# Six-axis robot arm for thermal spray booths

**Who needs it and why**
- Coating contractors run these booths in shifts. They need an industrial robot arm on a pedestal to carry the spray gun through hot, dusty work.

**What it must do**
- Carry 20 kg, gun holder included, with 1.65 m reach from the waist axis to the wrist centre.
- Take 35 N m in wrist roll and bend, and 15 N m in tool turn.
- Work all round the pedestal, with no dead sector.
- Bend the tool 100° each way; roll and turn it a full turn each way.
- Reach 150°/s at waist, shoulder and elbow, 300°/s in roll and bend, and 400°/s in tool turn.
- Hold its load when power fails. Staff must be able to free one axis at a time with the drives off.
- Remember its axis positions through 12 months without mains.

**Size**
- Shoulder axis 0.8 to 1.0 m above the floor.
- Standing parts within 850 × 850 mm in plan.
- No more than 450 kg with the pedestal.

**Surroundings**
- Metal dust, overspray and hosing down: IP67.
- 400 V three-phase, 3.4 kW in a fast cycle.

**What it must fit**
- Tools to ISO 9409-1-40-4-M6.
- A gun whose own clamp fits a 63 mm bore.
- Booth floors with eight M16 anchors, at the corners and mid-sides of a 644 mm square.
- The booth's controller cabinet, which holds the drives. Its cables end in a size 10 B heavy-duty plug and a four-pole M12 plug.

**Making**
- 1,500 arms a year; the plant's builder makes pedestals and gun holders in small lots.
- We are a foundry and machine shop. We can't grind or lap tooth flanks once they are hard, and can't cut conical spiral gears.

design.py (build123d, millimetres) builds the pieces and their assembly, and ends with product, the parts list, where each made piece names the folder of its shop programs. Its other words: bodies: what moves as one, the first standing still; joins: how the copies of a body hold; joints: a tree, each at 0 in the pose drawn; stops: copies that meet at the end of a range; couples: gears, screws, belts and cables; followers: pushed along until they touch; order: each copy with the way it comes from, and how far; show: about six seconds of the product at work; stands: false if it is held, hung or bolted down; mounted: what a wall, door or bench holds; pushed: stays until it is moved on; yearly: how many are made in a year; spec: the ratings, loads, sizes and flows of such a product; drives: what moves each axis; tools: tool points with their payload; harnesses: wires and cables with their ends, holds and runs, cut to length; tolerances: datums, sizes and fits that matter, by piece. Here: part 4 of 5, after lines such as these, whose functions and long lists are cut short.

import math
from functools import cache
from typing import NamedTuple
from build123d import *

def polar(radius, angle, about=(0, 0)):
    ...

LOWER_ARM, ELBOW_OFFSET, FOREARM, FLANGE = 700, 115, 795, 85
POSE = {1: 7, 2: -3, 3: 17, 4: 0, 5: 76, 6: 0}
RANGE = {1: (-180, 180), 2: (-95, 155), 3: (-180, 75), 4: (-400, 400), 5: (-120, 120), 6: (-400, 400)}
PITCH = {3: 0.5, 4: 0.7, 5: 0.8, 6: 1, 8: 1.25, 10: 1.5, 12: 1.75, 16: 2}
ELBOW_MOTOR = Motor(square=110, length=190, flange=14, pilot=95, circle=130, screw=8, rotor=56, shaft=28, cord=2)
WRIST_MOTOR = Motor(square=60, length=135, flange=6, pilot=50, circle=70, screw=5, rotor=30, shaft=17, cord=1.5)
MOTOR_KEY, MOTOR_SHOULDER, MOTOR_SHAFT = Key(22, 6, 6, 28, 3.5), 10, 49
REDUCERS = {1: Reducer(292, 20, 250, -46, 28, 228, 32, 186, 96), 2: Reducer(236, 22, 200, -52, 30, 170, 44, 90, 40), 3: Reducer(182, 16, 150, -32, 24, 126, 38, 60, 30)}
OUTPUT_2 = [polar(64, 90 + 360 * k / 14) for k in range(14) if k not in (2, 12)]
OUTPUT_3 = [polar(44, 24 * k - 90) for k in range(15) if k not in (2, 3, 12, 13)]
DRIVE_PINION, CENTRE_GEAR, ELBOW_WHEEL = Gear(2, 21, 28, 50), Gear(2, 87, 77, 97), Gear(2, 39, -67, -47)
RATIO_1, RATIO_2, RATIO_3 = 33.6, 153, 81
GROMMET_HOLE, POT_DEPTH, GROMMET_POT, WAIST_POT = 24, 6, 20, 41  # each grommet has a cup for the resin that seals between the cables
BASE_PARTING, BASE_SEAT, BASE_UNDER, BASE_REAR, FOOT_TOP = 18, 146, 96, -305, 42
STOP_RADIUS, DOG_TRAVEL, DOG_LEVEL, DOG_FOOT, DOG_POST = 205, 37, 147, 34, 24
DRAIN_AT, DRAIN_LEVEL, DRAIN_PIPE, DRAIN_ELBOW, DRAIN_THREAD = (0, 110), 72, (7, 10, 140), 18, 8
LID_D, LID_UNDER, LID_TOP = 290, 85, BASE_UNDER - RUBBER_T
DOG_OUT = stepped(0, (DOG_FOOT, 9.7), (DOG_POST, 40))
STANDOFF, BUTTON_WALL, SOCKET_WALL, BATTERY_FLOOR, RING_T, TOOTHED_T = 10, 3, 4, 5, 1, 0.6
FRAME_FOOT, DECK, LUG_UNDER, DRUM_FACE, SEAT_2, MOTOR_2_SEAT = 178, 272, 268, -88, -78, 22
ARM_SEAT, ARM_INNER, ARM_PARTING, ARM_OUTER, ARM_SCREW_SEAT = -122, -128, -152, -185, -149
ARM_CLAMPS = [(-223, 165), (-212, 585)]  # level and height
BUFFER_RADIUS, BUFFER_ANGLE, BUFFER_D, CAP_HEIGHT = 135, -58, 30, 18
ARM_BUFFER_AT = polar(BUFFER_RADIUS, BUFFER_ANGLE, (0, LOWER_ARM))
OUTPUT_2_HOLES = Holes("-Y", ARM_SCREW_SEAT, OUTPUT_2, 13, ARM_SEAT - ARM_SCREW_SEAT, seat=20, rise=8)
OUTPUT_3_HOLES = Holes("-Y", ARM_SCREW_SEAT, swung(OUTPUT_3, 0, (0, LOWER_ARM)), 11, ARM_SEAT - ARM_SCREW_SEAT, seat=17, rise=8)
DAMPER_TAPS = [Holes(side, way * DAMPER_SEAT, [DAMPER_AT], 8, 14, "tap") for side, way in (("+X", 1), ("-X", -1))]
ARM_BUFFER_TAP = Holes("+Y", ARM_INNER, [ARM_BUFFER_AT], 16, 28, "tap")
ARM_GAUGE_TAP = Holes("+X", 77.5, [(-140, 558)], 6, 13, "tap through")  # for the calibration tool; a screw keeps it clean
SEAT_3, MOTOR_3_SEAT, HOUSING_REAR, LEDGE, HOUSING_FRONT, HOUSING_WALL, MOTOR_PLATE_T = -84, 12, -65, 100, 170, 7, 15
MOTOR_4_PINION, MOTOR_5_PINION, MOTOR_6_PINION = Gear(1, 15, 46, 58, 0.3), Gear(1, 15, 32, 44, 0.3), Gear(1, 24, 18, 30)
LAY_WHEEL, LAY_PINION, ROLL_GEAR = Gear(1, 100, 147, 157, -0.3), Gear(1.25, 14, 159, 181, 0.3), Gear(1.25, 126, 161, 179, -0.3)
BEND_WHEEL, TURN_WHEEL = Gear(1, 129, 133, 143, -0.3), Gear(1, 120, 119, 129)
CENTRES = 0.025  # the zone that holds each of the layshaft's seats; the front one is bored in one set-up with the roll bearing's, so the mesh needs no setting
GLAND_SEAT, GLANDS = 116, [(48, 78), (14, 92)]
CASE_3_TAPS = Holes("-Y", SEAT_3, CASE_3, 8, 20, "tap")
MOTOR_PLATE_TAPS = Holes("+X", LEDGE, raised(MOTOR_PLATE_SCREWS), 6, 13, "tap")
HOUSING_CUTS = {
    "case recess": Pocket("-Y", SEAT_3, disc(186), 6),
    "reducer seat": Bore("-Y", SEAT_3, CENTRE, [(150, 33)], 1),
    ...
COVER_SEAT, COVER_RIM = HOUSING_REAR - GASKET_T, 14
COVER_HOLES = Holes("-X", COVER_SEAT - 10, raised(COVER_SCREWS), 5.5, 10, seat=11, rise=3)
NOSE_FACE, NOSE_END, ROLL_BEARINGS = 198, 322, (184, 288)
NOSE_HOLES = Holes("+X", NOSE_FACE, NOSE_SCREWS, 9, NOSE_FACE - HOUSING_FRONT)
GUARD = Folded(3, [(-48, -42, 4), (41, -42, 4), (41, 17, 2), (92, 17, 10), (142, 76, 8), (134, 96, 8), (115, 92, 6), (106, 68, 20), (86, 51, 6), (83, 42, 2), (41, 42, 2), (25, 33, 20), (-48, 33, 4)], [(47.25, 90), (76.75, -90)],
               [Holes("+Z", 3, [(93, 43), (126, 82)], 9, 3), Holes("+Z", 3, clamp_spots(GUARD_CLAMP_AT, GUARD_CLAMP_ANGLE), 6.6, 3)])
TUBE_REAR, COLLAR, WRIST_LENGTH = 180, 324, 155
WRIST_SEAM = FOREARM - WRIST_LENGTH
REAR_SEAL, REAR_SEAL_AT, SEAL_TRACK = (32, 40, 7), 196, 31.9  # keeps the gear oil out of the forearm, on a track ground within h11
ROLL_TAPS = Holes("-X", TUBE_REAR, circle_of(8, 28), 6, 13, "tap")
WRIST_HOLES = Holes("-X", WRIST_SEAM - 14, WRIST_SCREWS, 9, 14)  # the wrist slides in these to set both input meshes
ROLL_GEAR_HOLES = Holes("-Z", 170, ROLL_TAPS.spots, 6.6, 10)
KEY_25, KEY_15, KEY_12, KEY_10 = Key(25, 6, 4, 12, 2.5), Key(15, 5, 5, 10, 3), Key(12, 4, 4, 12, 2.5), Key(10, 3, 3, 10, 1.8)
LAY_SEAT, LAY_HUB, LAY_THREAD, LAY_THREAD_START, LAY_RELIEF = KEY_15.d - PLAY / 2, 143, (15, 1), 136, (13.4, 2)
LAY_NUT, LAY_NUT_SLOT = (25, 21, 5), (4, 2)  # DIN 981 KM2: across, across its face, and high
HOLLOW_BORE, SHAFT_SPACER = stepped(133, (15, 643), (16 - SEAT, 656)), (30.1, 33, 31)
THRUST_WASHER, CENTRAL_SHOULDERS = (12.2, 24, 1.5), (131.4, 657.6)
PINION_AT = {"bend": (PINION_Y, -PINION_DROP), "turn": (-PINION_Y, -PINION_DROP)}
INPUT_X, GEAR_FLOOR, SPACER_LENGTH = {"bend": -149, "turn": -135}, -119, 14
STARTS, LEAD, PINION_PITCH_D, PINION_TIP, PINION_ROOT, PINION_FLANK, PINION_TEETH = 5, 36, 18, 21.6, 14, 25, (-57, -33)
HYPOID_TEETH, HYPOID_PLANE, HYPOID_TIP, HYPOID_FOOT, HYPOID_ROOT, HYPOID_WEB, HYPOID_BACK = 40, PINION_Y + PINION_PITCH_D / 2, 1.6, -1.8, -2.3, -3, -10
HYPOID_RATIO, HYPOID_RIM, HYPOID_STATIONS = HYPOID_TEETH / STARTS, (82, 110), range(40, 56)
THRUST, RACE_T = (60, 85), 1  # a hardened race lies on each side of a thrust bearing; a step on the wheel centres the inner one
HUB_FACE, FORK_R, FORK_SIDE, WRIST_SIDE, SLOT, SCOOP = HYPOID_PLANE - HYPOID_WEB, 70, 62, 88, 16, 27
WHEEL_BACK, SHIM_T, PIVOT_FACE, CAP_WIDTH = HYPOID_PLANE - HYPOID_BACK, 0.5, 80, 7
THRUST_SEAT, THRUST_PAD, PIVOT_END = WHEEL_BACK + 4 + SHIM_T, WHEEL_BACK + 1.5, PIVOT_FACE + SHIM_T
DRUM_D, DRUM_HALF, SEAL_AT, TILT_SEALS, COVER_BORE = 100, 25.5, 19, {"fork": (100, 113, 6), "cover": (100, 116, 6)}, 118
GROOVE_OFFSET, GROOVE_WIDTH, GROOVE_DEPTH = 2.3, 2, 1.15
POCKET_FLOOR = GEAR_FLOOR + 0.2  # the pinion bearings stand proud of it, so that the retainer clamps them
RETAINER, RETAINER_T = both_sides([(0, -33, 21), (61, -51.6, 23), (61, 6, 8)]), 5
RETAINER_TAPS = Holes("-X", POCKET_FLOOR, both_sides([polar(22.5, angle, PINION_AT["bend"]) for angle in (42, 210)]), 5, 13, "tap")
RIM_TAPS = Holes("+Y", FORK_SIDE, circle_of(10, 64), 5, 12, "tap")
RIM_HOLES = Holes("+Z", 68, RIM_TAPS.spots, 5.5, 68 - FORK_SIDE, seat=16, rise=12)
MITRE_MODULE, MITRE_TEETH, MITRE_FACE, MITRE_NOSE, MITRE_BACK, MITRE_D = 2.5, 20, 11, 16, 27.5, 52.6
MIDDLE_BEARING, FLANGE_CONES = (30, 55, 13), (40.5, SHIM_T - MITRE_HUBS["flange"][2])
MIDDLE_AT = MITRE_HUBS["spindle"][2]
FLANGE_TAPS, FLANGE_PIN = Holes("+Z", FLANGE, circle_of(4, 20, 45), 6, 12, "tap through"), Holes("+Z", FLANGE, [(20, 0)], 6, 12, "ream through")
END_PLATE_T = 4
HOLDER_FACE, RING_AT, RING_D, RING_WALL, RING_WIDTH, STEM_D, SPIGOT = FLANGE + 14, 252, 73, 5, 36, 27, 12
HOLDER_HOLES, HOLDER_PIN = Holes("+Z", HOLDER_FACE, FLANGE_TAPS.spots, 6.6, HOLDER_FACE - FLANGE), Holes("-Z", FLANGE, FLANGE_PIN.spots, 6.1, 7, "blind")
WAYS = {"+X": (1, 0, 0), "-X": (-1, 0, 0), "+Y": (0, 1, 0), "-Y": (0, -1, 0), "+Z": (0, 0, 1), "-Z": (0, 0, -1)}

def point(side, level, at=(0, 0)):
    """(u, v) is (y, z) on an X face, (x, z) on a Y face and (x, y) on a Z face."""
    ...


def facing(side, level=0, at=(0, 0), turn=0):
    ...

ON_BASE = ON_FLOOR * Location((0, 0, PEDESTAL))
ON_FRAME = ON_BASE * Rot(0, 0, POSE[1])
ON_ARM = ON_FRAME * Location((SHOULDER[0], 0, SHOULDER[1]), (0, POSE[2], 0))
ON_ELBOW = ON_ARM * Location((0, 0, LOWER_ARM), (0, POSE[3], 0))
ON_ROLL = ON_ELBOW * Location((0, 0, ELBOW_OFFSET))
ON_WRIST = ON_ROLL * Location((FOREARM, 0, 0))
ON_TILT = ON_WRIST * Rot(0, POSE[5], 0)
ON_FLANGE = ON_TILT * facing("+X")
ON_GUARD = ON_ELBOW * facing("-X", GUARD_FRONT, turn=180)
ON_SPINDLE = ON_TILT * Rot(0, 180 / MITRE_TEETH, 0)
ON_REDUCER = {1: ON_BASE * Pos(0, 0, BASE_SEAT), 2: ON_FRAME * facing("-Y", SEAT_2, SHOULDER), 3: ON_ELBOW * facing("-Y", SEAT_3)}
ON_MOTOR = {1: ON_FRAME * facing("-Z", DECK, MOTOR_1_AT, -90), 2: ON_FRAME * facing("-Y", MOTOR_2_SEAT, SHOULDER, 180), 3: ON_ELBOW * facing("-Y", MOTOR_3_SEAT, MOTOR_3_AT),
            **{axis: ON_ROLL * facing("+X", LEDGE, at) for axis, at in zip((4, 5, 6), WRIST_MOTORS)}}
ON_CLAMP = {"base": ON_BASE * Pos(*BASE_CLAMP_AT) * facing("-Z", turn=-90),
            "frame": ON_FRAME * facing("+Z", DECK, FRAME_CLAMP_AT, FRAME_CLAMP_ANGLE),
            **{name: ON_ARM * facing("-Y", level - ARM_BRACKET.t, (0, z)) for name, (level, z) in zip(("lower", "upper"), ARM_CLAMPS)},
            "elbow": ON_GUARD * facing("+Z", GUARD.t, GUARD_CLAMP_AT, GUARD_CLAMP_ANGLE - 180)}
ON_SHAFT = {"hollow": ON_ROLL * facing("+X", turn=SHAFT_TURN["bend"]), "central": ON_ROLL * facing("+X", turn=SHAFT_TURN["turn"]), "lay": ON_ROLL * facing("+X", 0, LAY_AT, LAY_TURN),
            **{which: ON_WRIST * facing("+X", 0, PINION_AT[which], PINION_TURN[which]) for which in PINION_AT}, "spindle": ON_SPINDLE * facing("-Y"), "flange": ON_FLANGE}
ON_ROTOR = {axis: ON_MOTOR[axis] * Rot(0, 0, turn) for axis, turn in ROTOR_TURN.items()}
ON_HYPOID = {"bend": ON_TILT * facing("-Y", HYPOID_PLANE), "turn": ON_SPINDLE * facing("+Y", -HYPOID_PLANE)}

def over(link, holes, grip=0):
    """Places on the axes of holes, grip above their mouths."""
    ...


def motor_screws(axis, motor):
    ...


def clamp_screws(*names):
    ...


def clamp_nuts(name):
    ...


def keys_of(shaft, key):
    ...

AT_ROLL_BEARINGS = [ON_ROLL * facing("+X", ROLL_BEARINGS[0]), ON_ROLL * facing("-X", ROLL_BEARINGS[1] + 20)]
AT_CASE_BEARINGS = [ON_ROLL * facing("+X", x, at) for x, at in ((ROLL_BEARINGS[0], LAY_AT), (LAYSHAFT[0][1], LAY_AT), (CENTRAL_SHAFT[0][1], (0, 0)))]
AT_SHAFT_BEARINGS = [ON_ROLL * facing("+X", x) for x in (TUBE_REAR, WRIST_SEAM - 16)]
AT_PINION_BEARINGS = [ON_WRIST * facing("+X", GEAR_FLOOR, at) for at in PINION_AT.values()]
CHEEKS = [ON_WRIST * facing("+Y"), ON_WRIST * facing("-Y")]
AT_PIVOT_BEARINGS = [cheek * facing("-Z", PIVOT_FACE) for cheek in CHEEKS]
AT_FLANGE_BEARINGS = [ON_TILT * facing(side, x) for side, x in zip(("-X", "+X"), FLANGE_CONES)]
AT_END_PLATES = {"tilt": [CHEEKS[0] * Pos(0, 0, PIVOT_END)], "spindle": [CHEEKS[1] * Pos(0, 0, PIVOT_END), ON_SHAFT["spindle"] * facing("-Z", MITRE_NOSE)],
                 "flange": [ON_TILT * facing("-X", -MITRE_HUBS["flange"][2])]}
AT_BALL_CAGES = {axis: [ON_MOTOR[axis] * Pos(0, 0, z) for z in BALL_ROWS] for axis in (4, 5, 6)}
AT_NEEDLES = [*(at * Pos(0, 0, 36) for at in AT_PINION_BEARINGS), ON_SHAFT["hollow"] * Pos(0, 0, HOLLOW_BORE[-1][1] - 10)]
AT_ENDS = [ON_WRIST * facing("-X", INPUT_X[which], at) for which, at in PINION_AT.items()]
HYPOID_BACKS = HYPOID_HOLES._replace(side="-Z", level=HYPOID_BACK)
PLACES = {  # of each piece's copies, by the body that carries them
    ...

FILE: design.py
    "Cable clamp": {"frame": [ON_CLAMP["frame"]], "lower arm": [ON_CLAMP["lower"], ON_CLAMP["upper"]], "elbow": [ON_CLAMP["elbow"]]},
    "Clamp screw": {"frame": clamp_screws("frame"), "lower arm": clamp_screws("lower", "upper")},
    "Bracket clamp screw": {"elbow": clamp_screws("elbow"), "base": clamp_screws("base")},
    "Clamp nut": {"elbow": clamp_nuts("elbow"), "base": clamp_nuts("base")},
    "Lower arm": {"lower arm": [ON_ARM]},
    "Shoulder output screw": {"lower arm": over(ON_ARM, OUTPUT_2_HOLES)},
    "Elbow output screw": {"lower arm": over(ON_ARM, OUTPUT_3_HOLES)},
    "Arm bracket": {"lower arm": [ON_ARM * facing("-Y", level, (0, z)) for level, z in ARM_CLAMPS]},
    "Damper": {"lower arm": over(ON_ARM, DAMPER_TAPS)},
    "Damper sleeve": {"lower arm": over(ON_ARM, DAMPER_TAPS)},
    "Damper screw, thread lock": {"lower arm": over(ON_ARM, DAMPER_TAPS, 5)},
    "Stop screw, thread lock": {"lower arm": over(ON_ARM, ARM_BUFFER_TAP)},
    "Stop cap": {"lower arm": [ON_ARM * facing("-Y", ARM_INNER + CAP_HEIGHT, ARM_BUFFER_AT)], "dog": [ON_BASE * facing("-Z", DOG_LEVEL - 8 + DOG_OUT[-1][1], (-STOP_RADIUS, 0))]},
    "Blanking screw, thread lock": {"lower arm": over(ON_ARM, ARM_GAUGE_TAP)},
    "Elbow housing": {"elbow": [ON_ELBOW]},
    "Elbow reducer case": {"elbow": [ON_REDUCER[3]]},
    "Elbow reducer output": {"lower arm": [ON_ARM * facing("-Y", SEAT_3, (0, LOWER_ARM))]},
    "Elbow reducer input gear": {"elbow input": [ON_REDUCER[3]]},
    "Elbow seal": {"elbow": [ON_REDUCER[3] * facing("-Z", REDUCERS[3].barrel)]},
    "Elbow O-ring": {"elbow": [ON_REDUCER[3] * Pos(0, 0, -10)]},
    "Elbow case screw": {"elbow": over(ON_ELBOW, CASE_3_TAPS, REDUCERS[3].thick)},
    "Elbow motor": {"elbow": [ON_MOTOR[3]]},
    "Elbow motor rotor": {"rotor 3": [ON_ROTOR[3]]},
    "Elbow motor O-ring": {"elbow": [ON_MOTOR[3] * Pos(0, 0, -0.8)]},
    "Elbow motor screw": {"elbow": motor_screws(3, ELBOW_MOTOR)},
    "Motor plate": {"elbow": [ON_ROLL]},
    "Motor plate dowel": {"elbow": over(ON_ELBOW, HOUSING_CUTS["plate dowels"], -8)},
    "Motor plate screw": {"elbow": over(ON_ELBOW, MOTOR_PLATE_TAPS, MOTOR_PLATE_T)},
    "Roll motor": {"elbow": [ON_MOTOR[4]]},
    "Roll motor rotor": {"rotor 4": [ON_ROTOR[4]]},
    "Bend motor": {"elbow": [ON_MOTOR[5]]},
    "Bend motor rotor": {"rotor 5": [ON_ROTOR[5]]},
    "Turn motor": {"elbow": [ON_MOTOR[6]]},
    "Turn motor rotor": {"rotor 6": [ON_ROTOR[6]]},
    "Roll motor ball cage": {"rotor 4": AT_BALL_CAGES[4]},
    "Bend motor ball cage": {"rotor 5 with axis 4": AT_BALL_CAGES[5][:1], "rotor 5": AT_BALL_CAGES[5][1:]},
    "Turn motor ball cage": {"rotor 6 with axis 4": AT_BALL_CAGES[6][:1], "rotor 6 with axis 5": AT_BALL_CAGES[6][1:]},
    "Wrist motor O-ring": {"elbow": [ON_MOTOR[axis] * Pos(0, 0, -0.6) for axis in (4, 5, 6)]},
    "Wrist motor screw": {"elbow": [at for axis in (4, 5, 6) for at in motor_screws(axis, WRIST_MOTOR)]},
    "Power grommet": {"elbow": [ON_ELBOW * facing("+Y", GLAND_SEAT, GLANDS[0])]},
    "Signal grommet": {"elbow": [ON_ELBOW * facing("+Y", GLAND_SEAT, GLANDS[1])]},
    "Power potting": {"elbow": [ON_ELBOW * facing("+Y", GLAND_SEAT + 4 - POT_DEPTH, GLANDS[0])]},
    "Signal potting": {"elbow": [ON_ELBOW * facing("+Y", GLAND_SEAT + 4 - POT_DEPTH, GLANDS[1])]},
    "Cover gasket": {"elbow": [ON_ROLL * facing("+X", COVER_SEAT)]},
    "Rear cover": {"elbow": [ON_ELBOW]},
    "Rear cover screw": {"elbow": over(ON_ELBOW, COVER_HOLES)},
    "Nose": {"elbow": [ON_ROLL]},
    "Nose dowel": {"elbow": over(ON_ELBOW, HOUSING_CUTS["nose dowels"], -11)},
    "Nose screw": {"elbow": [at * Pos(0, 0, GUARD.t * (k in (5, 6))) for k, at in enumerate(over(ON_ROLL, NOSE_HOLES))]},
    "Cable guard": {"elbow": [ON_GUARD]},
    "Forearm": {"forearm": [ON_ROLL]},
    "Roll bearing cup": {"elbow": AT_ROLL_BEARINGS},
    "Roll bearing cone": {"forearm": AT_ROLL_BEARINGS},
    "Roll seal": {"elbow": [ON_ROLL * facing("-X", NOSE_END - 1)]},
    "Roll shim": {"forearm": [ON_ROLL * facing("-X", ROLL_BEARINGS[0])]},
    "Roll gear": {"forearm": [ON_ROLL * facing("+X")]},
    "Roll gear screw, thread lock": {"forearm": over(ON_ROLL, ROLL_TAPS, ROLL_GEAR_HOLES.depth)},
    "Layshaft": {"layshaft": [ON_SHAFT["lay"]]},
    "Lay wheel": {"layshaft": [ON_SHAFT["lay"]]},
    "Lay wheel nut, thread lock": {"layshaft": [ON_SHAFT["lay"] * facing("-Z", LAY_HUB)]},
    "Gear case bearing outer": {"elbow": AT_CASE_BEARINGS[:1]},
    "Gear case bearing inner": {"layshaft": AT_CASE_BEARINGS[:1]},
    "Layshaft bearing outer": {"elbow": AT_CASE_BEARINGS[1:2]},
    "Layshaft bearing inner": {"layshaft": AT_CASE_BEARINGS[1:2]},
    "Central bearing outer": {"elbow": AT_CASE_BEARINGS[2:]},
    "Central bearing inner": {"central shaft": AT_CASE_BEARINGS[2:]},
    "Hollow shaft": {"hollow shaft": [ON_SHAFT["hollow"]]},
    "Shaft bearing outer": {"forearm": AT_SHAFT_BEARINGS[1:]},
    "Shaft bearing inner": {"hollow shaft": AT_SHAFT_BEARINGS[1:]},
    "Shaft seal": {"forearm": [ON_ROLL * facing("+X", WRIST_SEAM - 8)]},
    "Rear shaft seal": {"forearm": [ON_ROLL * facing("-X", REAR_SEAL_AT)]},
    "Rear shaft bearing outer": {"forearm": AT_SHAFT_BEARINGS[:1]},
    "Rear shaft bearing inner": {"hollow shaft": AT_SHAFT_BEARINGS[:1]},
    "Shaft spacer": {"hollow shaft": [ON_SHAFT["hollow"] * facing("-Z", TUBE_REAR)]},
    "Central seal": {"hollow shaft": [ON_SHAFT["hollow"] * Pos(0, 0, HOLLOW_BORE[-2][1])]},
    "Bend wheel": {"hollow shaft": [ON_SHAFT["hollow"]]},
    "Hollow shaft gear": {"hollow shaft": [ON_SHAFT["hollow"]]},
    "Central needle cup": {"hollow shaft": AT_NEEDLES[2:]},
    "Central needle cage": {"central shaft with axis 5": AT_NEEDLES[2:]},
    "Central shaft": {"central shaft": [ON_SHAFT["central"]]},
    "Turn wheel": {"central shaft": [ON_SHAFT["central"]]},
    "Central shaft gear": {"central shaft": [ON_SHAFT["central"]]},
    "Central thrust washer": {"central shaft": [ON_SHAFT["central"] * facing(side, z) for side, z in zip(("+Z", "-Z"), CENTRAL_SHOULDERS)]},
    "Key 6": {"hollow shaft": keys_of("hollow", KEY_25)},
    "Key 5": {"layshaft": keys_of("lay", KEY_15)},
    "Key 4": {"bend pinion": keys_of("bend", KEY_12), "turn pinion": keys_of("turn", KEY_12)},
    "Key 3": {"central shaft": keys_of("central", KEY_10)},
    "Wrist fork": {"forearm": [ON_WRIST]},
    "Wrist O-ring": {"forearm": [ON_WRIST * facing("+X", GROOVE_DEPTH / 2 - WRIST_LENGTH)]},
    "Wrist screw": {"forearm": over(ON_ROLL, WRIST_HOLES)},
    "Wrist cover": {"forearm": [ON_WRIST * facing("+Y")]},
    "Wrist cover O-ring": {"forearm": [ON_WRIST * facing("+Y", 59.6)]},
    "Wrist cover screw": {"forearm": over(ON_WRIST, RIM_TAPS, RIM_HOLES.depth)},
    "Bend pinion": {"bend pinion": [ON_SHAFT["bend"]]},
    "Turn pinion": {"turn pinion": [ON_SHAFT["turn"]]},
    "Pinion bearing outer": {"forearm": AT_PINION_BEARINGS},
    "Pinion bearing inner": {"bend pinion": AT_PINION_BEARINGS[:1], "turn pinion": AT_PINION_BEARINGS[1:]},
    "Pinion needle cup": {"forearm": AT_NEEDLES[:2]},
    "Pinion needle cage": {"forearm": AT_NEEDLES[:1], "turn pinion with axis 5": AT_NEEDLES[1:2]},
    "Pinion spacer": {"bend pinion": [ON_SHAFT["bend"] * Pos(0, 0, GEAR_FLOOR - SPACER_LENGTH)]},
    "Wrist input gear": {"bend pinion": [ON_SHAFT["bend"] * Pos(0, 0, INPUT_X["bend"])], "turn pinion": [ON_SHAFT["turn"] * Pos(0, 0, INPUT_X["turn"])]},
    "End washer": {"bend pinion": AT_ENDS[:1], "turn pinion": AT_ENDS[1:]},
    "End screw, thread lock": {"bend pinion": [AT_ENDS[0] * Pos(0, 0, 2)], "turn pinion": [AT_ENDS[1] * Pos(0, 0, 2)]},
    "Pinion retainer": {"forearm": [ON_WRIST * facing("-X", GEAR_FLOOR, turn=180)]},
    "Retainer screw, thread lock": {"forearm": over(ON_WRIST, RETAINER_TAPS, POCKET_FLOOR - GEAR_FLOOR + RETAINER_T)},
    "Tilt housing": {"tilt": [ON_TILT * facing("+Y")]},
    "Tilt seal, fork side": {"forearm": [CHEEKS[1] * Pos(0, 0, SEAL_AT)]},
    "Tilt seal, cover side": {"forearm": [CHEEKS[0] * Pos(0, 0, SEAL_AT)]},
    "Thrust cage": {"forearm": [cheek * Pos(0, 0, WHEEL_BACK + 0.03) for cheek in CHEEKS]},
    "Thrust race": {"forearm": [cheek * Pos(0, 0, WHEEL_BACK + 3) for cheek in CHEEKS], **{body: [cheek * Pos(0, 0, WHEEL_BACK - RACE_T)] for body, cheek in zip(("tilt", "spindle"), CHEEKS)}},
    "Mesh shim": {"forearm": [cheek * Pos(0, 0, THRUST_SEAT - SHIM_T) for cheek in CHEEKS]},
    "Pivot bearing cup": {"forearm": AT_PIVOT_BEARINGS},
    "Pivot bearing cone": {"tilt": AT_PIVOT_BEARINGS[:1], "spindle": AT_PIVOT_BEARINGS[1:]},
    "Pivot shim": {body: [cheek * Pos(0, 0, PIVOT_FACE)] for body, cheek in zip(("tilt", "spindle"), CHEEKS)},
    "End plate": AT_END_PLATES,
    "End plate screw, thread lock": {body: [at * Pos(0, 0, END_PLATE_T) for at in ats] for body, ats in AT_END_PLATES.items()},
    "Side cap": {"forearm": [cheek * facing("-Z", WRIST_SIDE) for cheek in CHEEKS]},
    "Middle bearing outer": {"tilt": [ON_SHAFT["spindle"] * Pos(0, 0, MIDDLE_AT)]},
    "Middle bearing inner": {"spindle": [ON_SHAFT["spindle"] * Pos(0, 0, MIDDLE_AT)]},
    "Bend hypoid wheel": {"tilt": [ON_HYPOID["bend"]]},
    "Turn hypoid wheel": {"spindle": [ON_HYPOID["turn"]]},
    "Hypoid wheel screw, thread lock": {"tilt": over(ON_HYPOID["bend"], HYPOID_BACKS), "spindle": over(ON_HYPOID["turn"], HYPOID_BACKS)},
    "Mitre spindle": {"spindle": [ON_SHAFT["spindle"]]},
    "Mitre pinion": {"spindle": [ON_SHAFT["spindle"]]},
    "Mitre gear": {"flange": [ON_TILT * facing("-X")]},
    "Tool flange": {"flange": [ON_FLANGE]},
    "Mitre spacer": {"flange": [ON_FLANGE * Pos(0, 0, -MITRE_NOSE)]},
    "Flange bearing cup": {"tilt": AT_FLANGE_BEARINGS},
    "Flange bearing cone": {"flange": AT_FLANGE_BEARINGS},
    "Flange shim": {"flange": [ON_TILT * facing("-X", FLANGE_CONES[1])]},
    "Flange seal": {"tilt": [ON_TILT * facing("-X", 46)]},
    "Tail cap": {"tilt": [ON_FLANGE * Pos(0, 0, FLANGE_CONES[1] - 0.1 - CAP_WIDTH)]},
    "Holder pin": {"flange": over(ON_FLANGE, FLANGE_PIN, -10)},
    "Holder disc": {"flange": [ON_FLANGE]},
    "Holder stem": {"flange": [ON_FLANGE]},
    "Holder ring": {"flange": [ON_TILT * Pos(RING_AT, 0, 0)]},
    "Holder screw": {"flange": over(ON_FLANGE, HOLDER_HOLES)},
}


def places(name):
    return [at for ats in PLACES[name].values() for at in ats]


# ================================================================ product
ORANGE, RED, BLACK, BLACKENED = "#e8691c paint", "#b8452e paint", "black paint", "blackened steel"
IRON, CAST_ALUMINIUM, BAR_ALUMINIUM, RUBBER = "ductile iron", "aluminium A356", "aluminium 6061-T6", "rubber NBR"
FOAM = "foam"  # closed-cell EPDM
STEEL, SHEET, GEAR_STEEL, SHAFT_STEEL = "mild steel S235", "steel DC01", "case-hardening steel 16MnCr5", "alloy steel 42CrMo4"
WHEEL_STEEL, HYPOID_STEEL = SHAFT_STEEL, "wear steel 450 HB"  # both come as bar that is hardened and tempered right through, the first to 330 HB
REDUCER_1 = "hollow cycloidal reducer 33.6:1, 1470 N m, with two angular-contact main bearings and centre gear"
REDUCER_2 = "cycloidal reducer 153:1, 1600 N m, with two angular-contact main bearings and input gear"
REDUCER_3 = "cycloidal reducer 81:1, 600 N m, with two angular-contact main bearings and input gear"
MOTOR_12 = "AC servomotor 400 V 2.8 kW, 9 N m, 4500 rpm, with resolver, thermistor and 24 V brake 16 N m"
MOTOR_3 = "AC servomotor 400 V 1.5 kW, 4.8 N m, 4500 rpm, with resolver, thermistor and 24 V brake 8 N m"
MOTOR_4, MOTOR_5, MOTOR_6 = (f"AC servomotor 400 V 0.4 kW, 1.3 N m, 5000 rpm, with resolver, thermistor, pinion for axis {axis} and 24 V brake 1.5 N m" for axis in (4, 5, 6))
ROLL_BEARING, WRIST_BEARING = "taper roller bearing 32914, 70 x 100 x 20", "taper roller bearing 32005, 25 x 47 x 15"
SHAFT_BEARING, PINION_BEARING = "ball bearing 61806-2RS, 30 x 42 x 7", "double-row angular-contact bearing 3202, 15 x 35 x 15.9"
CASE_BEARING, LAY_BEARING, OPEN_SHAFT_BEARING = "ball bearing 6001 C3, 12 x 28 x 8", "ball bearing 61901 C3, 12 x 24 x 6", "ball bearing 61806, open, 30 x 42 x 7"
FLANGE_BEARING, SPINDLE_BEARING = "taper roller bearing 32904, 20 x 37 x 12", "ball bearing 6006, 30 x 55 x 13"


def made(material, finish="steel"):
    return {"material": material, "finish": finish}


def bought(name, material=None, grams=None, finish=None, **more):
    return {word: value for word, value in {"bought": name, "material": material, "grams": grams, "finish": finish, **more}.items() if value}


def seal(shaft, d, width):
    return bought(f"radial lip seal {shaft} x {d} x {width}", "rubber FKM", finish="black rubber")


def thread(is_male, d, start, end, pitch=None):
    return {"male": is_male, "d": d, "pitch": pitch or PITCH[d], "from": list(start), "to": list(end)}


def male(d, length):
    return [thread(True, d, (0, 0, 0), (0, 0, -length))]


def tapped(spots, d, z):
    return [thread(False, d, (*at, z), (*at, z - 22)) for at in spots]


SHAFT_THREAD = [thread(False, 8, (0, 0, MOTOR_SHAFT), (0, 0, MOTOR_SHAFT - 20))]
PIECES = {
    "Floor plate": made(STEEL, RED),
    "Column": made(STEEL, RED),
    "Gusset": made(STEEL, RED),
    "Top plate": made(STEEL, RED),
    "Anchor stud": bought("ROD M16x55", hosted=True),  # a bonded anchor that goes on 125 into the concrete; only what stands above the floor is drawn
    "Anchor washer": bought("ISO7089 M16"),
    "Anchor nut": bought("ISO4032 M16"),
    "Guide sleeve": bought("guide sleeve 17 x 22 x 12, hardened", "steel", 14),
    "Base": made(IRON, ORANGE),
    "Base washer": bought("ISO7089 M16", finish=BLACKENED),
    "Base bolt": bought("ISO4762 M16x60"),
    "Lifting hole cap": bought("blanking screw M12, knurled", "PA6", 16, "black plastic", threads=male(12, 14)),
    "Stop dog": made(SHAFT_STEEL, "zinc steel"),
    "Dog plate": made(STEEL, "zinc steel"),
    "Dog plate screw": bought("ISO10642 M10x25"),
    "Waist reducer case": bought(REDUCER_1, "steel", 6300, ORANGE),
    "Waist reducer output": bought(REDUCER_1, "steel", 16000),
    "Waist reducer centre gear": bought(REDUCER_1, "steel", 5000),
    "Waist seal": seal(*REDUCERS[1].seal),  # the three reducers' output seals are special sizes that come fitted, and are listed apart
    "Waist O-ring": bought("ORING 245x3"),
    "Waist output O-ring": bought("ORING 219x2"),
    "Waist case screw": bought("ISO4762 M10x35", finish=ORANGE),
    "Waist output screw": bought("ISO4762 M10x80"),
    "Oil lid": made(BAR_ALUMINIUM, "aluminium"),
    "Oil lid gasket": made(RUBBER, "black rubber"),
    "Oil lid screw": bought("ISO4762 M6x20"),
    "Cable tube seal": seal(65, 85, 8),
    "Drain elbow": bought("pipe elbow, M12 male to M10 x 1 female, with thread sealant", "brass", 48, "brass",
                          threads=[thread(True, 12, (0, 0, 0), (0, 0, 9)), thread(False, 10, *((0, DRAIN_ELBOW / 2 - y, DRAIN_LEVEL - LID_UNDER) for y in (0, DRAIN_THREAD)), 1)]),
    "Drain grommet": bought("pipe grommet 10 x 16", RUBBER, 2, "black rubber"),
    "Drain pipe": bought("pipe nipple M10 x 1, 140 long", "steel", 44, "zinc steel", threads=[thread(True, 10, (0, 0, z), (0, 0, z + DRAIN_THREAD), 1) for z in (0, DRAIN_PIPE[2] - DRAIN_THREAD)]),
    "Drain cap": bought("pipe cap M10 x 1 with seal", "brass", 12, "brass", threads=[thread(False, 10, (0, 0, -DRAIN_THREAD), (0, 0, 0), 1)]),
    "Bottom O-ring": bought("ORING 430x3"),
    "Bottom plate": made(SHEET, BLACK),
    "Bottom screw": bought("ISO7380 M6x12"),
    "Hood gasket": made(FOAM, "black rubber"),
    "Connector hood": made(CAST_ALUMINIUM, BLACK),
    "Connector plate": made(BAR_ALUMINIUM, BLACK),
    "Hood screw": bought("ISO4762 M6x90"),
    "Power socket": bought("heavy-duty bulkhead socket, size 10 B, 42 poles and earth, 230/400 V 10 A", "aluminium", 190, "grey paint"),
    "Power socket gasket": bought("flange gasket, size 10 B", RUBBER, 3, "black rubber"),
    "Power socket screw": bought("ISO4762 M4x12"),
    "Signal socket": bought("M12 panel socket, 4 poles, screened", "brass", 22, "nickel", threads=[thread(True, 16, (0, 0, 0), (0, 0, 12), 1.5)]),
    "Signal socket nut": bought("gland lock nut M16 x 1.5", "brass", 3, "nickel", threads=[thread(False, 16, (0, 0, 0), (0, 0, 3), 1.5)]),
    "Signal socket O-ring": bought("ORING 17x1.5"),
    "Earth washer": bought("DIN 6797 A toothed washer 5.3", "steel", 0.2, "zinc steel"),  # its teeth bite into the metal, and are drawn flat
    "Earth screw": bought("ISO4762 M5x8"),
    "Standoff": bought("hexagon standoff M3 x 10, male and female", "brass", 2, "nickel", threads=[*male(3, 6), thread(False, 3, (0, 0, STANDOFF), (0, 0, STANDOFF - 6))]),
    "Measurement board": made("FR4", "green plastic"),
    "Brake board": made("FR4", "green plastic"),
    "Brake switch": bought("snap switch D2F, changeover, pin plunger without lever, 2 A 30 V DC, for circuit boards", "PBT-GF30", 0.5, "black plastic"),
    "Board screw": bought("ISO4762 M3x6"),
    "Brake button cap": bought("sealing cap for a push button, 10 mm hole", "silicone", 1, "black rubber"),
    "Backup battery": bought("lithium battery pack 7.2 V 2.6 Ah with leads, for the revolution counters", "PVC", 40, "blue plastic"),
    "Battery pad": bought("foam pad 50 x 32 x 1.5", FOAM, 0.4, "black rubber"),
    "Battery strap": made(SHEET, "zinc steel"),
    "Strap screw": bought("ISO4762 M4x6"),
    "Release sign": bought("engraved warning sign 120 x 36 x 1, self-adhesive", "aluminium", 12, "#f2c230 paint"),  # the axis numbers 1 to 6, each under its button, and "Arm drops: sling it before you free axis 2 or 3"; the engraving is left out
    "Frame": made(IRON, ORANGE),
    "Cable tube": made("steel C45", "steel"),
    "Waist grommet": bought("slit twin cable grommet 47 mm", "rubber NBR", 18, "black rubber"),  # the slits of the grommets are drawn shut
    "Waist potting": bought("polyurethane potting resin, 7 ml", "resin", 8, "black plastic"),
    "Stop pin": made(SHAFT_STEEL, "zinc steel"),
    "Pin plate": made(STEEL, "zinc steel"),
    "Pin plate screw": bought("ISO7380 M6x16"),
    "Oil plug": bought("screw plug M12 with sealing ring", "steel", 15, ORANGE, threads=male(12, 12)),  # each gearbox is filled with oil after its leak test; the oil is left out
    "Wrist oil plug": bought("screw plug M8 with sealing ring", "steel", 5, ORANGE, threads=male(8, 8)),
    "Main motor": bought(MOTOR_12, "aluminium", 9500, ORANGE),
    "Main motor rotor": bought(MOTOR_12, "steel", 3500, threads=SHAFT_THREAD),
    "Main motor O-ring": bought("ORING 112x2"),
    "Motor screw": bought("ISO4762 M8x25", finish=ORANGE),
    "Drive pinion": made(WHEEL_STEEL),
    "Pinion washer": bought("DIN 440 washer 9 x 28 x 3", "steel", 13),
    "Pinion screw, thread lock": bought("ISO7380 M8x20"),
    "Shoulder reducer case": bought(REDUCER_2, "steel", 6600, ORANGE),
    "Shoulder reducer output": bought(REDUCER_2, "steel", 12000, ORANGE, threads=tapped(OUTPUT_2, 12, REDUCERS[2].face)),
    "Shoulder reducer input gear": bought(REDUCER_2, "steel", 900),
    "Shoulder seal": seal(*REDUCERS[2].seal),
    "Shoulder O-ring": bought("ORING 195x3"),
    "Shoulder case screw": bought("ISO4762 M8x35", finish=ORANGE),

    "Cable riser": made(CAST_ALUMINIUM, ORANGE),
    "Riser O-ring": bought("ORING 61.5x2"),
    "Riser screw, thread lock": bought("ISO4762 M6x30", finish=ORANGE),
    "Base bracket": made(SHEET, "zinc steel"),
    "Base bracket screw, thread lock": bought("ISO4762 M6x12"),
    "Trunk clamp": bought("twin cable clamp, large", "PA6", 30, "black plastic"),  # each clamp is two halves that its screws close on the bundles, drawn as one
    "Cable clamp": bought("twin cable clamp, small", "PA6", 32, ORANGE),
    "Clamp screw": bought("ISO4762 M6x35", finish=ORANGE),
    "Bracket clamp screw": bought("ISO4762 M6x35", finish=ORANGE),
    "Clamp nut": bought("ISO7040 M6"),
    "Lower arm": made(IRON, ORANGE),
    "Shoulder output screw": bought("ISO4762 M12x45", finish=ORANGE),
    "Elbow output screw": bought("ISO4762 M10x45", finish=ORANGE),
    "Arm bracket": made(SHEET, ORANGE),
    "Damper": made(RUBBER, "black rubber"),
    "Damper sleeve": bought("spacer sleeve 8.2 x 10.5 x 5", "steel", 1),
    "Damper screw, thread lock": bought("ISO7380 M8x16"),
    "Stop screw, thread lock": bought("ISO4762 M16x25"),
    "Stop cap": made(RUBBER, "black rubber"),
    "Blanking screw, thread lock": bought("ISO4762 M6x10", finish=BLACKENED),
    "Elbow housing": made(CAST_ALUMINIUM, ORANGE),
    "Elbow reducer case": bought(REDUCER_3, "steel", 2700, ORANGE),
    "Elbow reducer output": bought(REDUCER_3, "steel", 5900, ORANGE, threads=tapped(OUTPUT_3, 10, REDUCERS[3].face)),
    "Elbow reducer input gear": bought(REDUCER_3, "steel", 1100),
    "Elbow seal": seal(*REDUCERS[3].seal),
    "Elbow O-ring": bought("ORING 145x3"),
    "Elbow case screw": bought("ISO4762 M8x30", finish=ORANGE),
    "Elbow motor": bought(MOTOR_3, "aluminium", 5300, ORANGE),
    "Elbow motor rotor": bought(MOTOR_3, "steel", 2200, threads=SHAFT_THREAD),
    "Elbow motor O-ring": bought("ORING 97x2"),
    "Elbow motor screw": bought("ISO4762 M8x30", finish=ORANGE),
    "Motor plate": made(BAR_ALUMINIUM, "aluminium"),  # its oil joint with the housing has anaerobic flange sealant, which is left out
    "Motor plate dowel": bought("ISO2338 6x16"),  # dowels are m6 in H7, a drive fit, and are drawn size on size
    "Motor plate screw": bought("ISO4762 M6x25"),
    "Roll motor": bought(MOTOR_4, "aluminium", 1300, BLACK),
    "Roll motor rotor": bought(MOTOR_4, "steel", 450),
    "Bend motor": bought(MOTOR_5, "aluminium", 1300, BLACK),
    "Bend motor rotor": bought(MOTOR_5, "steel", 450),
    "Turn motor": bought(MOTOR_6, "aluminium", 1300, BLACK),
    "Turn motor rotor": bought(MOTOR_6, "steel", 450),
    "Roll motor ball cage": bought(MOTOR_4, "steel"),  # a cage runs free at about 0.4 of its shaft's speed; each is listed with a neighbouring body
    "Bend motor ball cage": bought(MOTOR_5, "steel"),
    "Turn motor ball cage": bought(MOTOR_6, "steel"),
    "Wrist motor O-ring": bought("ORING 52x1.5"),
    "Wrist motor screw": bought("ISO4762 M5x14"),
    "Power grommet": bought("slit cable grommet 24 mm, power", "rubber NBR", 7, "black rubber"),
    "Signal grommet": bought("slit cable grommet 24 mm, signal", "rubber NBR", 6, "black rubber"),
    "Power potting": bought("polyurethane potting resin, 2 ml", "resin", 2, "black plastic"),
    "Signal potting": bought("polyurethane potting resin, 1.8 ml", "resin", 2, "black plastic"),
    "Cover gasket": made(FOAM, "black rubber"),
    "Rear cover": made(CAST_ALUMINIUM, ORANGE),
    "Rear cover screw": bought("ISO4762 M5x20"),
    "Nose": made(CAST_ALUMINIUM, ORANGE),  # its oil joint with the housing has anaerobic flange sealant, which is left out
    "Nose dowel": bought("ISO2338 8x20"),
    "Nose screw": bought("ISO4762 M8x45", finish=ORANGE),
    "Cable guard": made(SHEET, ORANGE),
    "Forearm": made(IRON, ORANGE),
    "Roll bearing cup": bought(ROLL_BEARING, "steel", 280),
    "Roll bearing cone": bought(ROLL_BEARING, "steel", 200),
    "Roll seal": seal(80, 100, 10),
    "Roll shim": bought("DIN 988 shim 70 x 80 x 1, chosen for the preload", "steel", 9),
    "Roll gear": made(WHEEL_STEEL),
    "Roll gear screw, thread lock": bought("ISO4762 M6x20"),
    "Layshaft": made(GEAR_STEEL),  # the three pinion shafts are case-hardened, their seats ground true to the teeth and their flanks polished, not ground
    "Lay wheel": made(WHEEL_STEEL),
    "Lay wheel nut, thread lock": bought("slotted lock nut DIN 981 KM2, M15 x 1", "steel", 10, threads=[thread(False, LAY_THREAD[0], (0, 0, 0), (0, 0, LAY_NUT[2]), LAY_THREAD[1])]),
    "Gear case bearing outer": bought(CASE_BEARING, "steel", 15),
    "Gear case bearing inner": bought(CASE_BEARING, "steel", 7),
    "Layshaft bearing outer": bought(LAY_BEARING, "steel", 7),
    "Layshaft bearing inner": bought(LAY_BEARING, "steel", 4),
    "Central bearing outer": bought("BEARING 6000"),
    "Central bearing inner": bought("BEARING 6000"),
    "Hollow shaft": made(SHAFT_STEEL),
    "Shaft bearing outer": bought(SHAFT_BEARING, "steel", 17),
    "Shaft bearing inner": bought(SHAFT_BEARING, "steel", 9),
    "Shaft seal": seal(30, 42, 7),
    "Rear shaft seal": seal(*REAR_SEAL),
    "Rear shaft bearing outer": bought(OPEN_SHAFT_BEARING, "steel", 16),
    "Rear shaft bearing inner": bought(OPEN_SHAFT_BEARING, "steel", 9),
    "Shaft spacer": made("steel C45"),
    "Central seal": seal(12, 16, 3),
    "Bend wheel": made(WHEEL_STEEL),
    "Hollow shaft gear": made(WHEEL_STEEL),
    "Central needle cup": bought("needle roller bearing HK 1210", "steel"),
    "Central needle cage": bought("needle roller bearing HK 1210", "steel"),
    "Central shaft": made(GEAR_STEEL),
    "Turn wheel": made(WHEEL_STEEL),
    "Central shaft gear": made(WHEEL_STEEL),
    "Central thrust washer": bought("plain thrust washer 12 x 24 x 1.5, PTFE on bronze", "bronze", 4),
    "Key 6": bought("DIN 6885 key 6 x 4 x 12", "steel", 2),
    "Key 5": bought("DIN 6885 key 5 x 5 x 10", "steel", 2),
    "Key 4": bought("DIN 6885 key 4 x 4 x 12", "steel", 1.4),
    "Key 3": bought("DIN 6885 key 3 x 3 x 10", "steel", 0.7),
    "Wrist fork": made(CAST_ALUMINIUM, ORANGE),
    "Wrist O-ring": bought("O-ring 112 x 1.5, laid in its groove", RUBBER, 0.8, "black rubber"),
    "Wrist screw": bought("ISO4762 M8x30", finish=ORANGE),
    "Wrist cover": made(BAR_ALUMINIUM, ORANGE),
    "Wrist cover O-ring": bought("ORING 114.5x2"),
    "Wrist cover screw": bought("ISO4762 M5x16", finish=ORANGE),
    "Bend pinion": made(GEAR_STEEL),
    "Turn pinion": made(GEAR_STEEL),
    "Pinion bearing outer": bought(PINION_BEARING, "steel", 48),
    "Pinion bearing inner": bought(PINION_BEARING, "steel", 20),
    "Pinion needle cup": bought("needle roller bearing HK 2216", "steel"),
    "Pinion needle cage": bought("needle roller bearing HK 2216", "steel"),
    "Pinion spacer": made("steel C45"),
    "Wrist input gear": made(WHEEL_STEEL),
    "End washer": bought("DIN 440 washer 5.5 x 18 x 2", "steel", 4),
    "End screw, thread lock": bought("ISO7380 M5x12"),
    "Pinion retainer": made(STEEL),
    "Retainer screw, thread lock": bought("ISO10642 M5x16"),
    "Tilt housing": made("steel C45", ORANGE),
    "Tilt seal, fork side": seal(*TILT_SEALS["fork"]),
    "Tilt seal, cover side": seal(*TILT_SEALS["cover"]),
    "Thrust cage": bought("needle thrust bearing AXK 6085, 60 x 85 x 3", "steel", 33),
    "Thrust race": bought("thrust washer AS 6085, 60 x 85 x 1", "steel", 22),
    "Mesh shim": bought("peel shim 60 x 85, about 0.5 thick, chosen for the hypoid mesh", "steel", 11),
    "Pivot bearing cup": bought(WRIST_BEARING, "steel", 65),
    "Pivot bearing cone": bought(WRIST_BEARING, "steel", 45),
    "Pivot shim": bought("DIN 988 shims 25 x 35, about 0.5 thick, chosen for the preload", "steel", 2),
    "End plate": made("steel C45"),
    "End plate screw, thread lock": bought("ISO10642 M8x16"),
    "Side cap": bought("sealing cap 52 x 7", "rubber NBR", 12, ORANGE),
    "Middle bearing outer": bought(SPINDLE_BEARING, "steel", 80),
    "Middle bearing inner": bought(SPINDLE_BEARING, "steel", 38),
    "Bend hypoid wheel": made(HYPOID_STEEL),
    "Turn hypoid wheel": made(HYPOID_STEEL),
    "Hypoid wheel screw, thread lock": bought("ISO4762 M5x14"),
    "Mitre spindle": made(SHAFT_STEEL),
    "Mitre pinion": bought("ground mitre gear, module 2.5, 20 teeth, case-hardened, hub 34, hexagon bore 19", "steel", 100),
    "Mitre gear": bought("ground mitre gear, module 2.5, 20 teeth, case-hardened, hub 20 k5, hexagon bore 14", "steel", 130),
    "Tool flange": made(SHAFT_STEEL, BLACKENED),
    "Mitre spacer": made("steel C45"),  # its length is chosen at assembly for the mitre gears' backlash; only the nominal one is made
    "Flange bearing cup": bought(FLANGE_BEARING, "steel", 32),
    "Flange bearing cone": bought(FLANGE_BEARING, "steel", 24),
    "Flange shim": bought("DIN 988 shims 20 x 28, about 0.5 thick, chosen for the preload", "steel", 1),
    "Flange seal": seal(25, 37, 5),
    "Tail cap": bought("sealing cap 37 x 7", "rubber NBR", 7, ORANGE),
    "Holder pin": bought("ISO2338 6x16"),
    "Holder disc": made(STEEL, RED),
    "Holder stem": made(STEEL, RED),
    "Holder ring": made(STEEL, RED),
    "Holder screw": bought("ISO4762 M6x25", finish=BLACKENED),
}
COPIES = {f"{name}-{k}": (body, at) for name, bodies in PLACES.items() for k, (body, at) in enumerate(((body, at) for body, ats in bodies.items() for at in ats), 1)}


def spot(link, *at):
    return [round(v, 4) for v in (link * Location(at or (0, 0, 0))).position]


def way(link, *along):
    return [round(v, 8) for v in (link * Location(along or (0, 0, 1))).position - link.position]


def named(*names):
    """Copies, from their own names or those of their pieces."""
    plain = {copy: copy.replace(", thread lock", "") for copy in COPIES}
    return [copy for name in names for copy in COPIES if name in (copy, plain[copy], plain[copy].rpartition("-")[0])]


def put(*names, by=(0, 0, 1), travel=120):
    """One step: the copies come in together, from the side by of the first one."""
    copies = named(*names)
    return {"put": copies, "from": way(COPIES[copies[0]][1], *by), "travel": travel}


def each(*names, **how):
    return [put(copy, **how) for copy in named(*names)]


def sideways(name, lift, link, axis=(0, 0, 1)):
    """Each copy comes in toward an axis of the link, lift above its place, and then goes home."""
    steps, along = [], Vector(*way(link, *axis))
    for copy in named(name):
        at = COPIES[copy][1]
        out = at.position - link.position
        steps.append({"put": [copy], "path": [way(at, 0, 0, lift), [round(v, 3) for v in (out - along * out.dot(along)).normalized() * 150]]})
    return steps


def bench(name, first, *steps, by=(0, 0, 1), travel=150, **more):
    """A sub-assembly, built on its first copies, and its way in."""
    start = put(*first, by=by, travel=travel)
    return [{"group": name, "steps": [{"put": start["put"]}, *steps]}, {**start, "put": ["@" + name], **more}]


def stretched(name):
    return {"put": named(name), "in_place": "opened"}


def joint(name, on, moves, link, axis=(0, 0, 1), at=(0, 0, 0), number=None):
    travel = {"range": [end - POSE[number] for end in RANGE[number]]} if number else {}
    return {"name": name, "type": "hinge", "on": on, "moves": moves, "at": spot(link, *at), "axis": way(link, *axis), **travel}


def shaft_joints(name, on, link, at=(0, 0, 0)):
    """The wrist is a differential. A shaft that turns with earlier axes too has a hinge for each share of its turn, all in line; a free cage of its bearings lies between two of them."""
    bodies = [on, *(f"{name} with axis {axis}" for axis in TURNS_WITH.get(name, ())), name]
    return [joint(moves, before, moves, link, at=at) for before, moves in zip(bodies, bodies[1:])]


def couple(follows, drive, ratio, *between, **more):
    return {"follows": follows, "drive": drive, "ratio": ratio, "between": named(*between), **more}


def doweled(*sets, seats=()):
    """The drawing of a piece that dowels set: the joint face and its two holes are the datums. Seats are the bores that set gear centres."""
    bores = [{"at": point(bore.side, bore.level - 3 * sum(WAYS[bore.side]), polar(bore.steps[0][0] / 2, 20, bore.spots[0])), "size": "JS6", "position": CENTRES} for bore in seats]
    axes = [point(holes.side, holes.level - 4 * sum(WAYS[holes.side]), at) for holes in sets for at in holes.spots]
    (u, v), face = sets[0].spots[0], sets[0]
    return {"general": "ISO 2768-mK", "datums": [point(face.side, face.level, (u + face.d, v)), *axes[:2]], "features": [{"at": at, "size": "H7", "position": 0.03} for at in axes] + bores}


def piloted(side, level, d, below, size):
    """The drawing of a piece that a pilot sets: the joint face and the pilot are the datums."""
    pilot = point(side, level - below, polar(d / 2, 20))
    return {"general": "ISO 2768-mK", "datums": [point(side, level, polar(d / 2 + 5, 20)), pilot], "features": [{"at": pilot, "size": size}]}


BACK, X, MINUS_X, Y, MINUS_Y = (0, 0, -1), (1, 0, 0), (-1, 0, 0), (0, 1, 0), (0, -1, 0)
WELDED = [("Column-1", "Floor plate-1"), ("Column-1", "Top plate-1"), ("Holder stem-1", "Holder disc-1"), ("Holder stem-1", "Holder ring-1"),  # MAG fillet welds; the stem's spigot is plug-welded in the disc from behind
          *((f"Gusset-{k}", other) for k in range(1, 9) for other in ("Column-1", "Floor plate-1" if k < 5 else "Top plate-1"))]
PRESSED = {
    "Top plate-1": ["Guide sleeve"], "Base-1": ["Drain grommet"], "Oil lid-1": ["Cable tube seal"], "Stop screw, thread lock-1": ["Stop cap-1"], "Stop dog-1": ["Stop cap-2"],
    "Frame-1": ["Cable tube"], "Cable riser-1": ["Waist grommet"],
    **{f"{name} reducer case-1": [f"{name} seal"] for name in ("Waist", "Shoulder", "Elbow")},
    "Elbow housing-1": ["Motor plate dowel", "Nose dowel", "Power grommet", "Signal grommet"],
    "Motor plate-1": ["Layshaft bearing outer", "Central bearing outer"], "Nose-1": ["Roll bearing cup", "Roll seal", "Gear case bearing outer"],
    "Forearm-1": ["Roll bearing cone", "Shaft bearing outer", "Shaft seal", "Rear shaft seal", "Rear shaft bearing outer", "Roll gear"], "Layshaft-1": ["Gear case bearing inner"],
    "Hollow shaft-1": ["Shaft bearing inner", "Rear shaft bearing inner", "Bend wheel", "Hollow shaft gear", "Central seal", "Central needle cup"], "Central shaft-1": ["Turn wheel", "Central shaft gear"],
    "Wrist fork-1": ["Pinion needle cup", "Tilt seal, fork side", "Tilt seal, cover side", "Pivot bearing cup-2", "Side cap-2"], "Wrist cover-1": ["Pivot bearing cup-1", "Side cap-1"],
    "Bend pinion-1": ["Pinion bearing inner-1", "Wrist input gear-1"], "Turn pinion-1": ["Pinion bearing inner-2", "Wrist input gear-2"],
    "Mitre spindle-1": ["Pivot bearing cone-2", "Middle bearing inner", "Mitre pinion"], "Tilt housing-1": ["Pivot bearing cone-1", "Flange bearing cup", "Flange seal", "Tail cap"],
    "Tool flange-1": ["Flange bearing cone-1", "Mitre gear", "Holder pin"], "Mitre gear-1": ["Flange bearing cone-2"],
}
POTTED = [(f"{name} potting-1", f"{name} grommet-1") for name in ("Waist", "Power", "Signal")]
TURNS_WITH = {"rotor 5": [4], "rotor 6": [4, 5], "central shaft": [5], "turn pinion": [5]}  # each is one shaft in one set of bearings, whose turn is the sum of these hinges
JOINTS = [
    joint("axis 1", "base", "frame", ON_FRAME, at=(0, 0, BASE_SEAT), number=1),
    joint("axis 2", "frame", "lower arm", ON_ARM, Y, (0, SEAT_2, 0), 2),
    joint("axis 3", "lower arm", "elbow", ON_ELBOW, Y, (0, SEAT_3, 0), 3),
    joint("axis 4", "elbow", "forearm", ON_ROLL, X, (ROLL_BEARINGS[1], 0, 0), 4),
    joint("axis 5", "forearm", "tilt", ON_WRIST, Y, number=5),
    joint("axis 6", "tilt", "flange", ON_FLANGE, number=6),
    joint("centre gear", "frame", "centre gear", ON_FRAME, at=(0, 0, BASE_SEAT)),
    joint("elbow input", "elbow", "elbow input", ON_REDUCER[3]),
    *(j for axis, link in ON_MOTOR.items() for j in shaft_joints(f"rotor {axis}", "frame" if axis < 3 else "elbow", link)),
    joint("layshaft", "elbow", "layshaft", ON_SHAFT["lay"], at=(0, 0, LAY_WHEEL.start)),
    joint("hollow shaft", "forearm", "hollow shaft", ON_SHAFT["hollow"], at=(0, 0, TUBE_REAR)),
    *shaft_joints("central shaft", "forearm", ON_SHAFT["central"], (0, 0, WRIST_SEAM)),
    *(j for which in PINION_AT for j in shaft_joints(f"{which} pinion", "forearm", ON_SHAFT[which], (0, 0, GEAR_FLOOR))),
    joint("spindle", "tilt", "spindle", ON_SPINDLE, Y, (0, -HYPOID_PLANE, 0)),
    {"name": "dog", "type": "slide", "on": "base", "moves": "dog", "at": spot(ON_BASE, -STOP_RADIUS, 0, DOG_LEVEL), "axis": way(ON_BASE, *Y), "range": [-DOG_TRAVEL, DOG_TRAVEL]},
]
COUPLES = [
    couple("centre gear", "axis 1", -RATIO_1, "Waist reducer centre gear", "Waist reducer output", unit=True),
    couple("rotor 1", "centre gear", CENTRE_GEAR.teeth / DRIVE_PINION.teeth, "Drive pinion-1", "Waist reducer centre gear"),
    couple("rotor 2", "axis 2", -RATIO_2, "Shoulder reducer input gear", "Shoulder reducer output", unit=True),
    couple("elbow input", "axis 3", RATIO_3, "Elbow reducer input gear", "Elbow reducer output", unit=True),
    couple("rotor 3", "elbow input", -ELBOW_WHEEL.teeth / DRIVE_PINION.teeth, "Drive pinion-2", "Elbow reducer input gear"),
    couple("layshaft", "axis 4", -ROLL_GEAR.teeth / LAY_PINION.teeth, "Layshaft", "Roll gear"),
    couple("rotor 4", "layshaft", -LAY_WHEEL.teeth / MOTOR_4_PINION.teeth, "Roll motor rotor", "Lay wheel"),
    couple("bend pinion", "axis 5", HYPOID_RATIO, "Bend pinion", "Bend hypoid wheel"),
    couple("hollow shaft", "bend pinion", -1, "Hollow shaft gear", "Wrist input gear-1"),
    couple("spindle", "axis 6", -1, "Mitre pinion", "Mitre gear"),
    *(couple(follows, drive, -BEND_WHEEL.teeth / MOTOR_5_PINION.teeth, "Bend motor rotor", "Bend wheel") for follows, drive in (("rotor 5 with axis 4", "axis 4"), ("rotor 5", "hollow shaft"))),
    *(couple(follows, drive, -HYPOID_RATIO, "Turn pinion", "Turn hypoid wheel") for follows, drive in (("turn pinion with axis 5", "axis 5"), ("turn pinion", "spindle"))),
    *(couple("central shaft" + share, "turn pinion" + share, -1, "Central shaft gear", "Wrist input gear-2") for share in (" with axis 5", "")),
    *(couple(follows, drive, -TURN_WHEEL.teeth / MOTOR_6_PINION.teeth, "Turn motor rotor", "Turn wheel")
      for follows, drive in (("rotor 6 with axis 4", "axis 4"), ("rotor 6 with axis 5", "central shaft with axis 5"), ("rotor 6", "central shaft"))),
]
DRIVES = [{"joint": f"axis {axis}", "by": named(*by), "rated": rated, "peak": peak, "speed": speed, "brake": True, **more} for axis, by, rated, peak, speed, more in (
    (1, ("Main motor-1", "Main motor rotor-1"), 1000, 2900, 175, {}), (2, ("Main motor-2", "Main motor rotor-2"), 1170, 3400, 175, {}),
    (3, ("Elbow motor", "Elbow motor rotor"), 560, 1500, 175, {}), (4, ("Roll motor", "Roll motor rotor"), 70, 180, 360, {}),
    (5, ("Bend motor", "Bend motor rotor"), 60, 150, 360, {"with": "axis 4"}), (6, ("Turn motor", "Turn motor rotor"), 21, 51, 500, {"with": "axis 5"}))]  # the turn motor runs with axis 4 as well as axis 5


def pinion_steps(which, k, hand):
    shaft = f"{which.capitalize()} pinion"
    return bench(f"{which} pinion", [shaft], put(f"Pinion bearing inner-{k}", f"Pinion bearing outer-{k}", by=BACK), *[put("Pinion spacer", by=BACK)] * (which == "bend"), put(f"Key 4-{k}", by=X),
                 by=BACK, travel=130, lead=hand * LEAD, at=spot(ON_SHAFT[which]))


def thrust_steps(k):
    return [put(f"{name}-{k}", by=BACK, travel=160) for name in ("Mesh shim", "Thrust race", "Thrust cage")]


def end_plate_steps(k):
    return [put(f"End plate-{k}"), put(f"End plate screw-{k}")]


def cone_steps(k):
    return [put(f"Pivot bearing cone-{k}", by=BACK), put(f"Pivot shim-{k}"), *end_plate_steps(k)]


WRIST_STEPS = [  # the flange's mitre gear lies loose in the tilt housing until a draw bolt in the shaft's end thread pulls it onto its hexagon
    put("Pivot bearing cup-2", by=BACK), put("Pinion needle cup", "Pinion needle cage", by=BACK), *thrust_steps(2),
    *bench("spindle", ["Mitre spindle"], put("Turn hypoid wheel", by=BACK), put(*named("Hypoid wheel screw")[8:]), put("Thrust race-4"), put("Middle bearing inner", "Middle bearing outer", by=BACK),
           put("Mitre pinion", by=BACK), *end_plate_steps(3), by=BACK, travel=160), *cone_steps(2),
    put("Tilt seal, fork side", by=BACK),
    *bench("tilt", ["Tilt housing"], {"put": ["Mitre gear-1"], "path": [way(ON_TILT, 22, 0, 0), way(ON_TILT, 0, -80, 0)]}, *each("Flange bearing cup", by=BACK),
           put("Flange bearing cone-1", by=BACK), put("Flange seal", by=BACK)),
    put("Tilt seal, cover side"), put("Bend hypoid wheel", by=BACK), put(*named("Hypoid wheel screw")[:8]), put("Thrust race-3"),
    *bench("wrist cover", ["Wrist cover"], put("Pivot bearing cup-1", by=BACK), *thrust_steps(1), stretched("Wrist cover O-ring")), put("Wrist cover screw"), *cone_steps(1),
    *bench("flange", ["Tool flange"], put("Mitre spacer", by=BACK)), put("Flange bearing cone-2", by=BACK), put("Flange shim"), *end_plate_steps(4), put("Tail cap", by=BACK),
    *pinion_steps("bend", 1, 1), *pinion_steps("turn", 2, -1), put("Pinion retainer"), put("Retainer screw"),
    put("Wrist input gear", by=BACK), put("End washer"), put("End screw"), *each("Side cap", by=BACK), put("Wrist oil plug"), put("Wrist O-ring", by=BACK),
]
FOREARM_STEPS = [
    *each("Roll bearing cup", by=BACK), put("Roll bearing cone-2", by=BACK), put("Roll seal", by=BACK), put("Forearm", by=X, travel=160),
    put("Roll bearing cone-1", by=BACK), put("Roll shim"),
    put("Hollow shaft", travel=540), put("Rear shaft seal"), put("Rear shaft bearing outer", "Rear shaft bearing inner", by=BACK), put("Shaft bearing outer", "Shaft bearing inner"), put("Shaft seal"),
    *bench("layshaft", ["Layshaft"], put("Gear case bearing inner", "Gear case bearing outer"), by=BACK),
    put("Roll gear", by=BACK), put("Roll gear screw"), put("Key 5", by=X, travel=12), put("Lay wheel", by=BACK), put("Lay wheel nut"),
    put("Shaft spacer"), *each("Key 6", by=X, travel=12), put("Bend wheel", by=BACK), put("Hollow shaft gear"), put("Central seal"), put("Central needle cup", "Central needle cage"),
    *bench("central shaft", ["Central shaft"], put("Key 3-1", by=X), put("Turn wheel", by=BACK), put("Central thrust washer-1", travel=560), by=BACK, travel=580),
    put("Central thrust washer-2", by=BACK), put("Key 3-2", by=X), put("Central shaft gear"),
]
GUARD_SCREWS = ["Nose screw-6", "Nose screw-7"]
UPPER_ARM_STEPS = [
    *bench("reducer 3", ["Elbow reducer case", "Elbow reducer output", "Elbow reducer input gear"], put("Elbow seal", by=BACK), stretched("Elbow O-ring")), put("Elbow case screw"),
    *bench("motor 3", ["Elbow motor", "Elbow motor rotor"], put("Elbow motor O-ring"), put("Drive pinion-2"), put("Pinion washer-2"), put("Pinion screw-2"), by=BACK), put("Elbow motor screw", travel=230),
    put("Motor plate dowel"), put("Nose dowel"),
    *bench("motor plate", ["Motor plate"], put("Layshaft bearing outer", "Layshaft bearing inner"), put("Central bearing outer", "Central bearing inner"), by=X), put("Motor plate screw"),
    *bench("forearm", ["Nose"], *FOREARM_STEPS, by=X), put(*(screw for screw in named("Nose screw") if screw not in GUARD_SCREWS), travel=50),
    *bench("wrist", ["Wrist fork"], *WRIST_STEPS, by=X), *sideways("Wrist screw", 31, ON_ROLL, X),
    *(step for k, name in enumerate(("Roll motor", "Bend motor", "Turn motor"), 1)  # one by one from behind, each slid into mesh
      for step in bench(name.lower(), [name, name + " rotor", name + " ball cage"], put(f"Wrist motor O-ring-{k}"), by=BACK, travel=240)), put("Wrist motor screw", travel=190),
    *bench("cable guard", ["Cable guard"], put("Cable clamp-4"), put("Bracket clamp screw-1", "Bracket clamp screw-2"), put("Clamp nut-1", "Clamp nut-2", travel=12), by=MINUS_Y), put(*GUARD_SCREWS, travel=50),
]
PLATE_STEPS = [
    put("Standoff"), put("Release sign"), put("Brake button cap", by=BACK), put("Power socket gasket", by=BACK), put("Power socket", by=BACK), put("Power socket screw"), put("Signal socket O-ring", by=BACK), put("Signal socket", by=BACK), put("Signal socket nut"),
    put("Earth washer-1"), put("Earth screw-1"), put("Measurement board"), *bench("brake board", ["Brake board"], put("Brake switch")), put("Board screw"), put("Battery pad"), put("Backup battery"), put("Battery strap"), put("Strap screw"),
]
